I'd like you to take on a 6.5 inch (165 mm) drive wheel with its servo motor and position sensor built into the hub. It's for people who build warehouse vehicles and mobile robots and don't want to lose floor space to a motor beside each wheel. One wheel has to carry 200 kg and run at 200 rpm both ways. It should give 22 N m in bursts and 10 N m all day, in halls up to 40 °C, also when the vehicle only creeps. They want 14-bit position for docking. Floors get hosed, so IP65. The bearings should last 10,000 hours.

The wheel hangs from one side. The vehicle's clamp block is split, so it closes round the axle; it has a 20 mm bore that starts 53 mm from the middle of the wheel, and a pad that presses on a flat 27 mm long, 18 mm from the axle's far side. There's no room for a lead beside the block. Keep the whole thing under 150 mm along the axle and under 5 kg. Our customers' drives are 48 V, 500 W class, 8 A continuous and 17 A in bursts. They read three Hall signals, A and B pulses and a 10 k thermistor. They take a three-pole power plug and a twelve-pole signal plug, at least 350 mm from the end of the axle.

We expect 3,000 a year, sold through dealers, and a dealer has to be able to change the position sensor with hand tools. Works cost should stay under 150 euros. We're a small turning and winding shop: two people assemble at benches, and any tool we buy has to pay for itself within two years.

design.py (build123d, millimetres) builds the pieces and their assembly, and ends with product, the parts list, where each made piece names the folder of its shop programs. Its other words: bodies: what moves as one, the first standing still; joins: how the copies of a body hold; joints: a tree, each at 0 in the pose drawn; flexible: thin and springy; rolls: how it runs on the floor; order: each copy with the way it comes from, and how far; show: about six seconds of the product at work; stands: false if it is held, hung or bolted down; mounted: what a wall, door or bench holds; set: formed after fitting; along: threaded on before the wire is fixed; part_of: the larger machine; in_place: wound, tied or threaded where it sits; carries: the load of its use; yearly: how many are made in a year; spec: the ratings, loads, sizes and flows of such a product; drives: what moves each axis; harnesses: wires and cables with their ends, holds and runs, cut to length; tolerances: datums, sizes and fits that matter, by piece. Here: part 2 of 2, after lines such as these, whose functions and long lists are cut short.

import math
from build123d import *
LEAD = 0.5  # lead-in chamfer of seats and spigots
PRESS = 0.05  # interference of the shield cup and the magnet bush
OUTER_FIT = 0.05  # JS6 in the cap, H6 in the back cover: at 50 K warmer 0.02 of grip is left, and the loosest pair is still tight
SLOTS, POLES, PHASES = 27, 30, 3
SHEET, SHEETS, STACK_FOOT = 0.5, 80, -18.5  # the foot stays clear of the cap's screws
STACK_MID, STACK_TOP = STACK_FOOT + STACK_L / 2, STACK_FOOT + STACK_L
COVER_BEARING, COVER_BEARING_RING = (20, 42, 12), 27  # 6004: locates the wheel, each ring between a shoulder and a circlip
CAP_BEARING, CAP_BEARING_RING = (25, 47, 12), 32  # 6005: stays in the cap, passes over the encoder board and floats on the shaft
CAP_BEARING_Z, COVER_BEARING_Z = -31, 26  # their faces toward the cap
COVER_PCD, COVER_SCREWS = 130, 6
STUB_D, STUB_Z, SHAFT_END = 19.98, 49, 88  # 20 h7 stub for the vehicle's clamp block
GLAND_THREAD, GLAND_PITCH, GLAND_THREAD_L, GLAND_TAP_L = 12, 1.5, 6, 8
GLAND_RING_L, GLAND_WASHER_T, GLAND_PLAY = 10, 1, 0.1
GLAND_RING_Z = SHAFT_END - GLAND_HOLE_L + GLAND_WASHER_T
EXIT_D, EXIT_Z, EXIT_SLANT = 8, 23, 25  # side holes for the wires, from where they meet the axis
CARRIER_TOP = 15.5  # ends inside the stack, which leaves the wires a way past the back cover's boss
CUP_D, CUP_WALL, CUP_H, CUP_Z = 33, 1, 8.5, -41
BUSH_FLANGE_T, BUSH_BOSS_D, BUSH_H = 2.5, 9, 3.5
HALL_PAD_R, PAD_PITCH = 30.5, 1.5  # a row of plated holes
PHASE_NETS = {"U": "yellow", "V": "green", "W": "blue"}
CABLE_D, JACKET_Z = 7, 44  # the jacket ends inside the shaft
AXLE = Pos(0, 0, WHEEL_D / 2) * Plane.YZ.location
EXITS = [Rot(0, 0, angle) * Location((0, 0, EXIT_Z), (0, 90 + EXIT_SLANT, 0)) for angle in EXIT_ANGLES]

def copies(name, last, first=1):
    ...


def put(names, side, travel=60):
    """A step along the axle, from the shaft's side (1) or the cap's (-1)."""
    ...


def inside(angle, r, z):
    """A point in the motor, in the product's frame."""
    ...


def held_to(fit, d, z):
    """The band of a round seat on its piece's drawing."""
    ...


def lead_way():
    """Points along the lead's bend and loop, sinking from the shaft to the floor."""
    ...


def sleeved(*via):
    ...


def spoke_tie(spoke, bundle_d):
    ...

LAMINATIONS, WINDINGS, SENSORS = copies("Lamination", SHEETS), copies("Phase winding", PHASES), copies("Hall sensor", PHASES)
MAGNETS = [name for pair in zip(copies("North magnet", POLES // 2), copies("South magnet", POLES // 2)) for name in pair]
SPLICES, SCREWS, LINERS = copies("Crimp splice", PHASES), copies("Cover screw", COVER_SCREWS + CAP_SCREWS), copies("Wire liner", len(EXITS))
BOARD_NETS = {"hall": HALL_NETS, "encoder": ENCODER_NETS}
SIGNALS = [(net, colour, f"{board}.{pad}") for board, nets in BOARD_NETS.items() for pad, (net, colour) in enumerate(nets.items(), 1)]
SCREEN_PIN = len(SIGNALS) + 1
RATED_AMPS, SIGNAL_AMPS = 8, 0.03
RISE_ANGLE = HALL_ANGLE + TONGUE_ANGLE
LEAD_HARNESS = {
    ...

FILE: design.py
    # The ties are of ETFE, good for 170 C, and the sleeves of silicone-glass
    "holds": {
        "gland": {"by": "Gland ring-1", "at": inside(0, 0, GLAND_RING_Z + GLAND_RING_L / 2), "along": [1, 0, 0]},
        "ETFE U tie": spoke_tie(0, 5),
        "ETFE V tie": spoke_tie(1, 4.4),
        "ETFE W tie": spoke_tie(2, 2.8),
        "ETFE Hall tie": spoke_tie(4, 3.3),
        "ETFE riser tie": spoke_tie(5, 3.3),
        "silicone bead": {"by": "glue", "on": LAMINATIONS[-1], "at": inside(RISE_ANGLE, HALL_PAD_R, STACK_TOP), "along": [1, 0, 0]},
    },
    "runs": [
        ["inner strip", 29, "gland", 405, inside(0, 0, SHAFT_END), *lead_way(), "outer strip"],
        ["outer strip", 47, "power"],
        ["outer strip", 47, "signal"],
        # The slack that lets the encoder board be plugged in lies in the room behind it
        sleeved("inner strip", 113, inside(90, 3, EXIT_Z), inside(90, 2, 2), *[inside(90 + 45 * k, 4.2, -6 - 0.8 * k) for k in range(17)], "encoder"),
        sleeved("inner strip", 70, inside(0, 1.5, 27), inside(0, 6, 20), inside(0, 14, 16.5), inside(15, 21, 12), inside(40, 23, 6), "ETFE U tie",
                16.5, "ETFE V tie", 16.5, "ETFE W tie"),
        # Each phase's sleeve is pushed on over its soldered joint; drawn short of it
        *[sleeved(f"ETFE {net} tie", 21, net) for net in PHASE_NETS],
        sleeved("inner strip", 65, inside(180, 2.5, 27), inside(180, 6, 20), inside(180, 14, 16.5), inside(190, 20, 12), inside(208, 23, 5.5),
                "ETFE Hall tie", 16.5, "ETFE riser tie", 26, inside(RISE_ANGLE - 2, 26.5, 14), "silicone bead", 10.5, "hall"),
    ],
    "wires": [
        *[[net, f"power.{pin}", f"outer strip.{pin}", f"1.5 mm2 PTFE {colour}", RATED_AMPS] for pin, (net, colour) in enumerate(PHASE_NETS.items(), 1)],
        *[[net, f"inner strip.{pin}", f"{net}.1", f"1.5 mm2 PTFE {colour}", RATED_AMPS] for pin, (net, colour) in enumerate(PHASE_NETS.items(), 1)],
        *[[net, f"signal.{pin}", f"outer strip.{PHASES + pin}", f"AWG28 PTFE {colour}", SIGNAL_AMPS] for pin, (net, colour, _) in enumerate(SIGNALS, 1)],
        *[[net, f"inner strip.{PHASES + pin}", pad, f"AWG28 PTFE {colour}", SIGNAL_AMPS] for pin, (net, colour, pad) in enumerate(SIGNALS, 1)],
        ["SCREEN", f"signal.{SCREEN_PIN}", f"outer strip.{PHASES + SCREEN_PIN}", "AWG28 PTFE clear", 0],
        *[["SCREEN", f"inner strip.{PHASES + SCREEN_PIN}", f"{board}.{len(nets) + 1}", "AWG28 PTFE clear", 0] for board, nets in BOARD_NETS.items()],
    ],
    "cables": [{"kind": "3x1.5 + 11x0.08 screened hybrid cable, the screen round the signal cores", "d": CABLE_D,
                "from": "inner strip", "to": "outer strip", "cores": [
        *[[net, str(pin), str(pin), f"{colour} 1.5 mm2", RATED_AMPS] for pin, (net, colour) in enumerate(PHASE_NETS.items(), 1)],
        *[[net, str(pin), str(pin), f"{colour} 0.08 mm2", SIGNAL_AMPS] for pin, (net, colour, _) in enumerate(SIGNALS, PHASES + 1)],
        ["SCREEN", str(PHASES + SCREEN_PIN), str(PHASES + SCREEN_PIN), "clear 0.08 mm2", 0],
    ]}],
}

product = {
    "name": "Hub servo wheel motor, 6.5 inch",
    "yearly": 3000,
    "pieces": {
        # Cast polyurethane of 90 Shore A, cured on the rim like a rubber
        "Tread": {"folder": "tread", "material": "rubber", "finish": "#62371a plastic"},
        "Rim": {"folder": "rim", "material": "aluminium 6061-T6", "finish": "aluminium"},
        "Flux ring": {"folder": "flux_ring", "material": "mild steel S235", "finish": "zinc steel"},
        "Cap": {"folder": "cap", "material": "aluminium 6061-T6", "finish": "anodised aluminium"},
        "Label": {"folder": "label", "material": "PET", "finish": "#c3cbe0 plastic"},
        "Back cover": {"folder": "back_cover", "material": "aluminium A380", "finish": "#c4c7cb paint"},
        "Shaft": {"folder": "shaft", "material": "alloy steel 42CrMo4", "finish": "blackened steel"},
        "Stator carrier": {"folder": "stator_carrier", "material": "aluminium A380", "finish": "aluminium"},
        "Lamination": {"folder": "lamination", "material": "electrical steel M400-50A", "finish": "steel"},
        # Bare glass-epoxy laminate of thermal class F, for 155 C
        "Board spacer": {"folder": "board_spacer", "material": "FR4", "finish": "#b9b04a plastic"},
        "End insulator": {"folder": "end_insulator", "material": "FR4", "finish": "#b9b04a plastic"},
        "Phase winding": {"folder": "phase_winding", "material": "copper", "finish": "copper", "flexible": True},
        "Star link": {"folder": "star_link", "material": "copper", "finish": "copper"},
        "Wire liner": {"folder": "wire_liner", "material": "rubber FKM", "finish": "black rubber"},
        "Hall board": {"folder": "hall_board", "material": "FR4", "finish": "green plastic"},
        "Encoder board": {"folder": "encoder_board", "material": "FR4", "finish": "green plastic"},
        "Shield cup": {"folder": "shield_cup", "material": "free-cutting steel 11SMnPb30", "finish": "zinc steel"},
        "Magnet bush": {"folder": "magnet_bush", "material": "aluminium 6061-T6", "finish": "aluminium"},
        **{f"{pole} magnet": {"bought": f"NdFeB N45SH arc magnet 40 x 11.9 x 2.55, radial sides ground to -0.02, {pole.lower()} pole inside",
                              "finish": "nickel", "grams": 8.9} for pole in ("North", "South")},
        "Encoder magnet": {"bought": "NdFeB N35SH disc magnet 6 x 2.5, magnetised across its diameter", "finish": "nickel", "grams": 0.5},
        "Crimp splice": {"bought": "open-barrel crimp splice for magnet wire", "material": "brass C260", "finish": "brass", "grams": 0.1, "set": True},
        "Hall sensor": {"bought": "Hall latch SS41F, 5 V 6 mA", "finish": "black plastic", "grams": 0.1},
        "Thermistor": {"bought": "NTC bead thermistor 10 k B3950", "finish": "black plastic", "grams": 0.05},
        "Cap bearing inner": {"bought": "BEARING 6005-2RS C4", "finish": "steel", "grams": 25},
        "Cap bearing outer": {"bought": "BEARING 6005-2RS C4", "finish": "steel", "grams": 55},
        "Cover bearing inner": {"bought": "BEARING 6004-2RS C4", "finish": "steel", "grams": 20},
        "Cover bearing outer": {"bought": "BEARING 6004-2RS C4", "finish": "steel", "grams": 49},
        "Wave washer": {"bought": "wave spring washer 26 x 31 x 0.4, 2.5 high", "material": "spring steel", "finish": "blackened steel", "grams": 0.7, "flexible": True},
        "Shaft seal": {"bought": "radial shaft seal DIN 3760 AS 20 x 35 x 7, with dust lip", "material": "rubber NBR", "finish": "black rubber", "grams": 7},
        "Cap O-ring": {"bought": "ORING 108x1.5", "material": "rubber NBR"},
        "Cover O-ring": {"bought": "ORING 119x1.5", "material": "rubber NBR"},
        "Gland screw": {"bought": "pressure screw of a cable gland, M12 x 1.5, with locking patch", "material": "brass C360", "finish": "nickel", "grams": 7.5,
                        "threads": [{"male": True, "d": GLAND_THREAD, "pitch": GLAND_PITCH, "from": [0, 0, 0], "to": [0, 0, -GLAND_THREAD_L]}]},
        "Gland ring": {"bought": "sealing ring of a cable gland, 7 x 10.5 x 11.5", "material": "rubber NBR", "finish": "black rubber", "grams": 0.7},
        "Gland washer": {"bought": "thrust washer of a cable gland, 7.3 x 10.4 x 1", "material": "brass C260", "finish": "nickel", "grams": 0.4},
        "Key": {"bought": "parallel key DIN 6885 A 6 x 6 x 18", "material": "steel C45", "finish": "steel", "grams": 4.7},
        "Bearing circlip": {"bought": "circlip DIN 471 20 x 1.2", "material": "spring steel", "finish": "blackened steel", "grams": 1.3, "flexible": True},
        "Cover circlip": {"bought": "circlip DIN 472 42 x 1.75", "material": "spring steel", "finish": "blackened steel", "grams": 5.4, "flexible": True},
        "Hub circlip": {"bought": "circlip DIN 471 24 x 1.2", "material": "spring steel", "finish": "blackened steel", "grams": 1.8, "flexible": True},
        "Cover screw": {"bought": "ISO4762 M4x10 with locking patch", "finish": "blackened steel"},
        "Power plug": {"bought": "MR60 plug, 3 poles, 30 A", "finish": "yellow plastic", "grams": 6},
        "Signal plug": {"bought": "Micro-Fit plug 2x6, 5 A", "finish": "black plastic", "grams": 3},
        "Board screw": {"bought": "ISO7045 M2.5x6 with locking patch", "finish": "stainless steel"},
    },
    "bodies": {
        "stator": ["Shaft-1"],
        "wheel": ["Rim-1", "Tread-1", "Flux ring-1", *MAGNETS, "Cap-1", "Label-1", "Back cover-1", *SCREWS, "Cap O-ring-1", "Cover O-ring-1",
                  "Shaft seal-1", "Cap bearing outer-1", "Cover bearing outer-1", "Cover circlip-1", "Shield cup-1", "Magnet bush-1", "Encoder magnet-1"],
    },
    "joins": [
        ["Tread-1", "Rim-1", "overmould"],
        ["Flux ring-1", "Rim-1", "press"],
        *[[name, "Flux ring-1", "glue"] for name in MAGNETS],  # glass beads in the adhesive keep the bond lines, and so the pitch, even
        ["Label-1", "Cap-1", "glue"],
        ["Shield cup-1", "Cap-1", "press"],
        ["Magnet bush-1", "Shield cup-1", "press"],  # aluminium in steel: warmth tightens it
        ["Encoder magnet-1", "Magnet bush-1", "glue"],
        ["Shaft seal-1", "Back cover-1", "press"],
        # Both bearings are pressed by their outer rings into the loose, warmed covers, with retaining compound
        ["Cover bearing outer-1", "Back cover-1", "press"],
        ["Cap bearing outer-1", "Cap-1", "press"],
        ["Stator carrier-1", "Shaft-1", "glue"],  # retaining compound takes out the play; key, collar and circlip carry the load
        *[[name, "Shaft-1", "glue"] for name in LINERS],
        *[[name, "Stator carrier-1", "glue"] for name in LAMINATIONS[:round((CARRIER_TOP - LEAD - STACK_FOOT) / SHEET)]],
        *[[a, b, "weld"] for a, b in zip(LAMINATIONS, LAMINATIONS[1:])],  # laser seams along the bore
        ["End insulator-1", LAMINATIONS[0], "glue"],
        ["End insulator-2", LAMINATIONS[-1], "glue"],
        # The varnish dip bonds the coils to the core
        *[[name, end, "glue"] for name in WINDINGS for end in copies("End insulator", 2)],
        *[[splice, wire, "crimp"] for splice, name in zip(SPLICES, WINDINGS) for wire in (name, "Star link-1")],
        *[[name, LAMINATIONS[-3], "glue"] for name in SENSORS],  # each is glued to the last six laminations
        *[["Board spacer-1", name, "glue"] for name in [*WINDINGS[1:], "Hall board-1"]],  # silicone, which also beds the thermistor on the coil ends
        *[[name, "Hall board-1", "solder"] for name in [*SENSORS, "Thermistor-1"]],
    ],
    # The press fits that have no knurl
    "tolerances": {
        "Cap": held_to("JS6", CAP_BEARING[1] - OUTER_FIT, CAP_BEARING_Z + CAP_BEARING[2] / 2),
        "Back cover": held_to("H6", COVER_BEARING[1] - OUTER_FIT, COVER_BEARING_Z + COVER_BEARING[2] / 2),
        "Shield cup": held_to("H7", CUP_D - 2 * CUP_WALL, CUP_H / 2),
        "Magnet bush": held_to("js7", CUP_D - 2 * CUP_WALL + PRESS, BUSH_FLANGE_T / 2),
    },
    "joints": [{"name": "wheel", "type": "hinge", "on": "stator", "moves": "wheel", "at": AXLE.position, "axis": [1, 0, 0]}],
    "drives": [{"joint": "wheel", "by": [LAMINATIONS[SHEETS // 2], MAGNETS[0]], "rated": 10, "peak": 22, "speed": 1200, "brake": False}],
    "harnesses": [LEAD_HARNESS],
    "order": [
        put("Shaft-1", 1),
        {"put": ["Key-1"], "from": [0, 0, 1], "travel": 20},
        {"group": "stack", "steps": [put(name, 1, 10) for name in LAMINATIONS]},
        {"group": "wound stator", "steps": [
            {"put": ["Stator carrier-1"]},
            put("@stack", 1, 40),
            put("End insulator-1", -1, 10),
            put("End insulator-2", 1, 10),
            *[{"put": [name], "in_place": "wound"} for name in WINDINGS],
            put("Star link-1", 1, 10),
            put(SPLICES, 1, 10),
            put(SENSORS, 1, 20),
            put("Thermistor-1", 1, 20),
            put("Board spacer-1", 1, 20),
            put("Hall board-1", 1, 20),
        ]},
        put("@wound stator", 1, 120),
        put("Hub circlip-1", 1, 90),
        *[{"put": [name], "from": (AXLE * place).z_axis.direction, "travel": 10} for name, place in zip(LINERS, EXITS)],
        *[put(name, 1, 30) for name in ("Gland washer-1", "Gland ring-1", "Gland washer-2", "Gland screw-1")],
        put("Encoder board-1", -1, 20),
        put(copies("Board screw", 2), -1, 20),
        {"group": "back cover", "steps": [
            {"put": ["Back cover-1"]},
            put(["Cover bearing inner-1", "Cover bearing outer-1"], -1, 30),
            put("Cover circlip-1", -1, 20),
            put("Cover O-ring-1", -1, 20),
        ]},
        {"group": "rotor", "steps": [
            {"put": ["Rim-1"]},
            {"put": ["Tread-1"], "in_place": "poured"},
            put("Flux ring-1", 1),
            *[put(name, 1) for name in MAGNETS],
            put("@back cover", 1, 20),
            put(SCREWS[:COVER_SCREWS], 1, 20),
        ]},
        # The 6004 is wholly on the ground stub about 9 before the magnets reach the stack, and keeps the air gap while a screw press lets the rotor on
        put("@rotor", 1, 125),
        put("Bearing circlip-1", 1, 80),
        put("Shaft seal-1", 1, 80),
        put("Wave washer-1", -1, 30),
        {"group": "cup", "steps": [{"put": ["Shield cup-1"]}, put("Magnet bush-1", 1, 20)]},
        {"group": "cap", "steps": [
            {"put": ["Cap-1"]},
            *[put(name, 1, 40) for name in ("@cup", "Encoder magnet-1", ["Cap bearing inner-1", "Cap bearing outer-1"], "Cap O-ring-1")],
        ]},
        # The cap slides on, and jacks off, against the drag of its O-ring alone
        put("@cap", -1, 40),
        put(SCREWS[COVER_SCREWS:], -1, 30),
        {"put": ["Power plug-1", "Signal plug-1"], "from": [0, 0, 1], "travel": 20},
        put("Label-1", -1, 10),
    ],
    "rolls": {"along": [0, -1, 0], "wheels": [["wheel", "Tread-1"]], "driven_by": "wheel"},
    "show": [{"move": {"wheel": 360}, "seconds": 2.2}, {"move": {"wheel": 300}, "seconds": 0.9}, {"move": {"wheel": 240}, "seconds": 0.9},
             {"move": {"wheel": 0}, "seconds": 2}],
    "carries": [{"on": ["Tread-1"], "newtons": 1962, "way": [0, 0, 1]}],
    "stands": False,
    "mounted": ["Shaft-1"],
    "part_of": "mobile robot",
    "spec": {"grams": 4200, "volts": 48, "watts": 500, "ip": 65, "loads": [{"joint": "wheel", "newton_metres": 22}]},
}
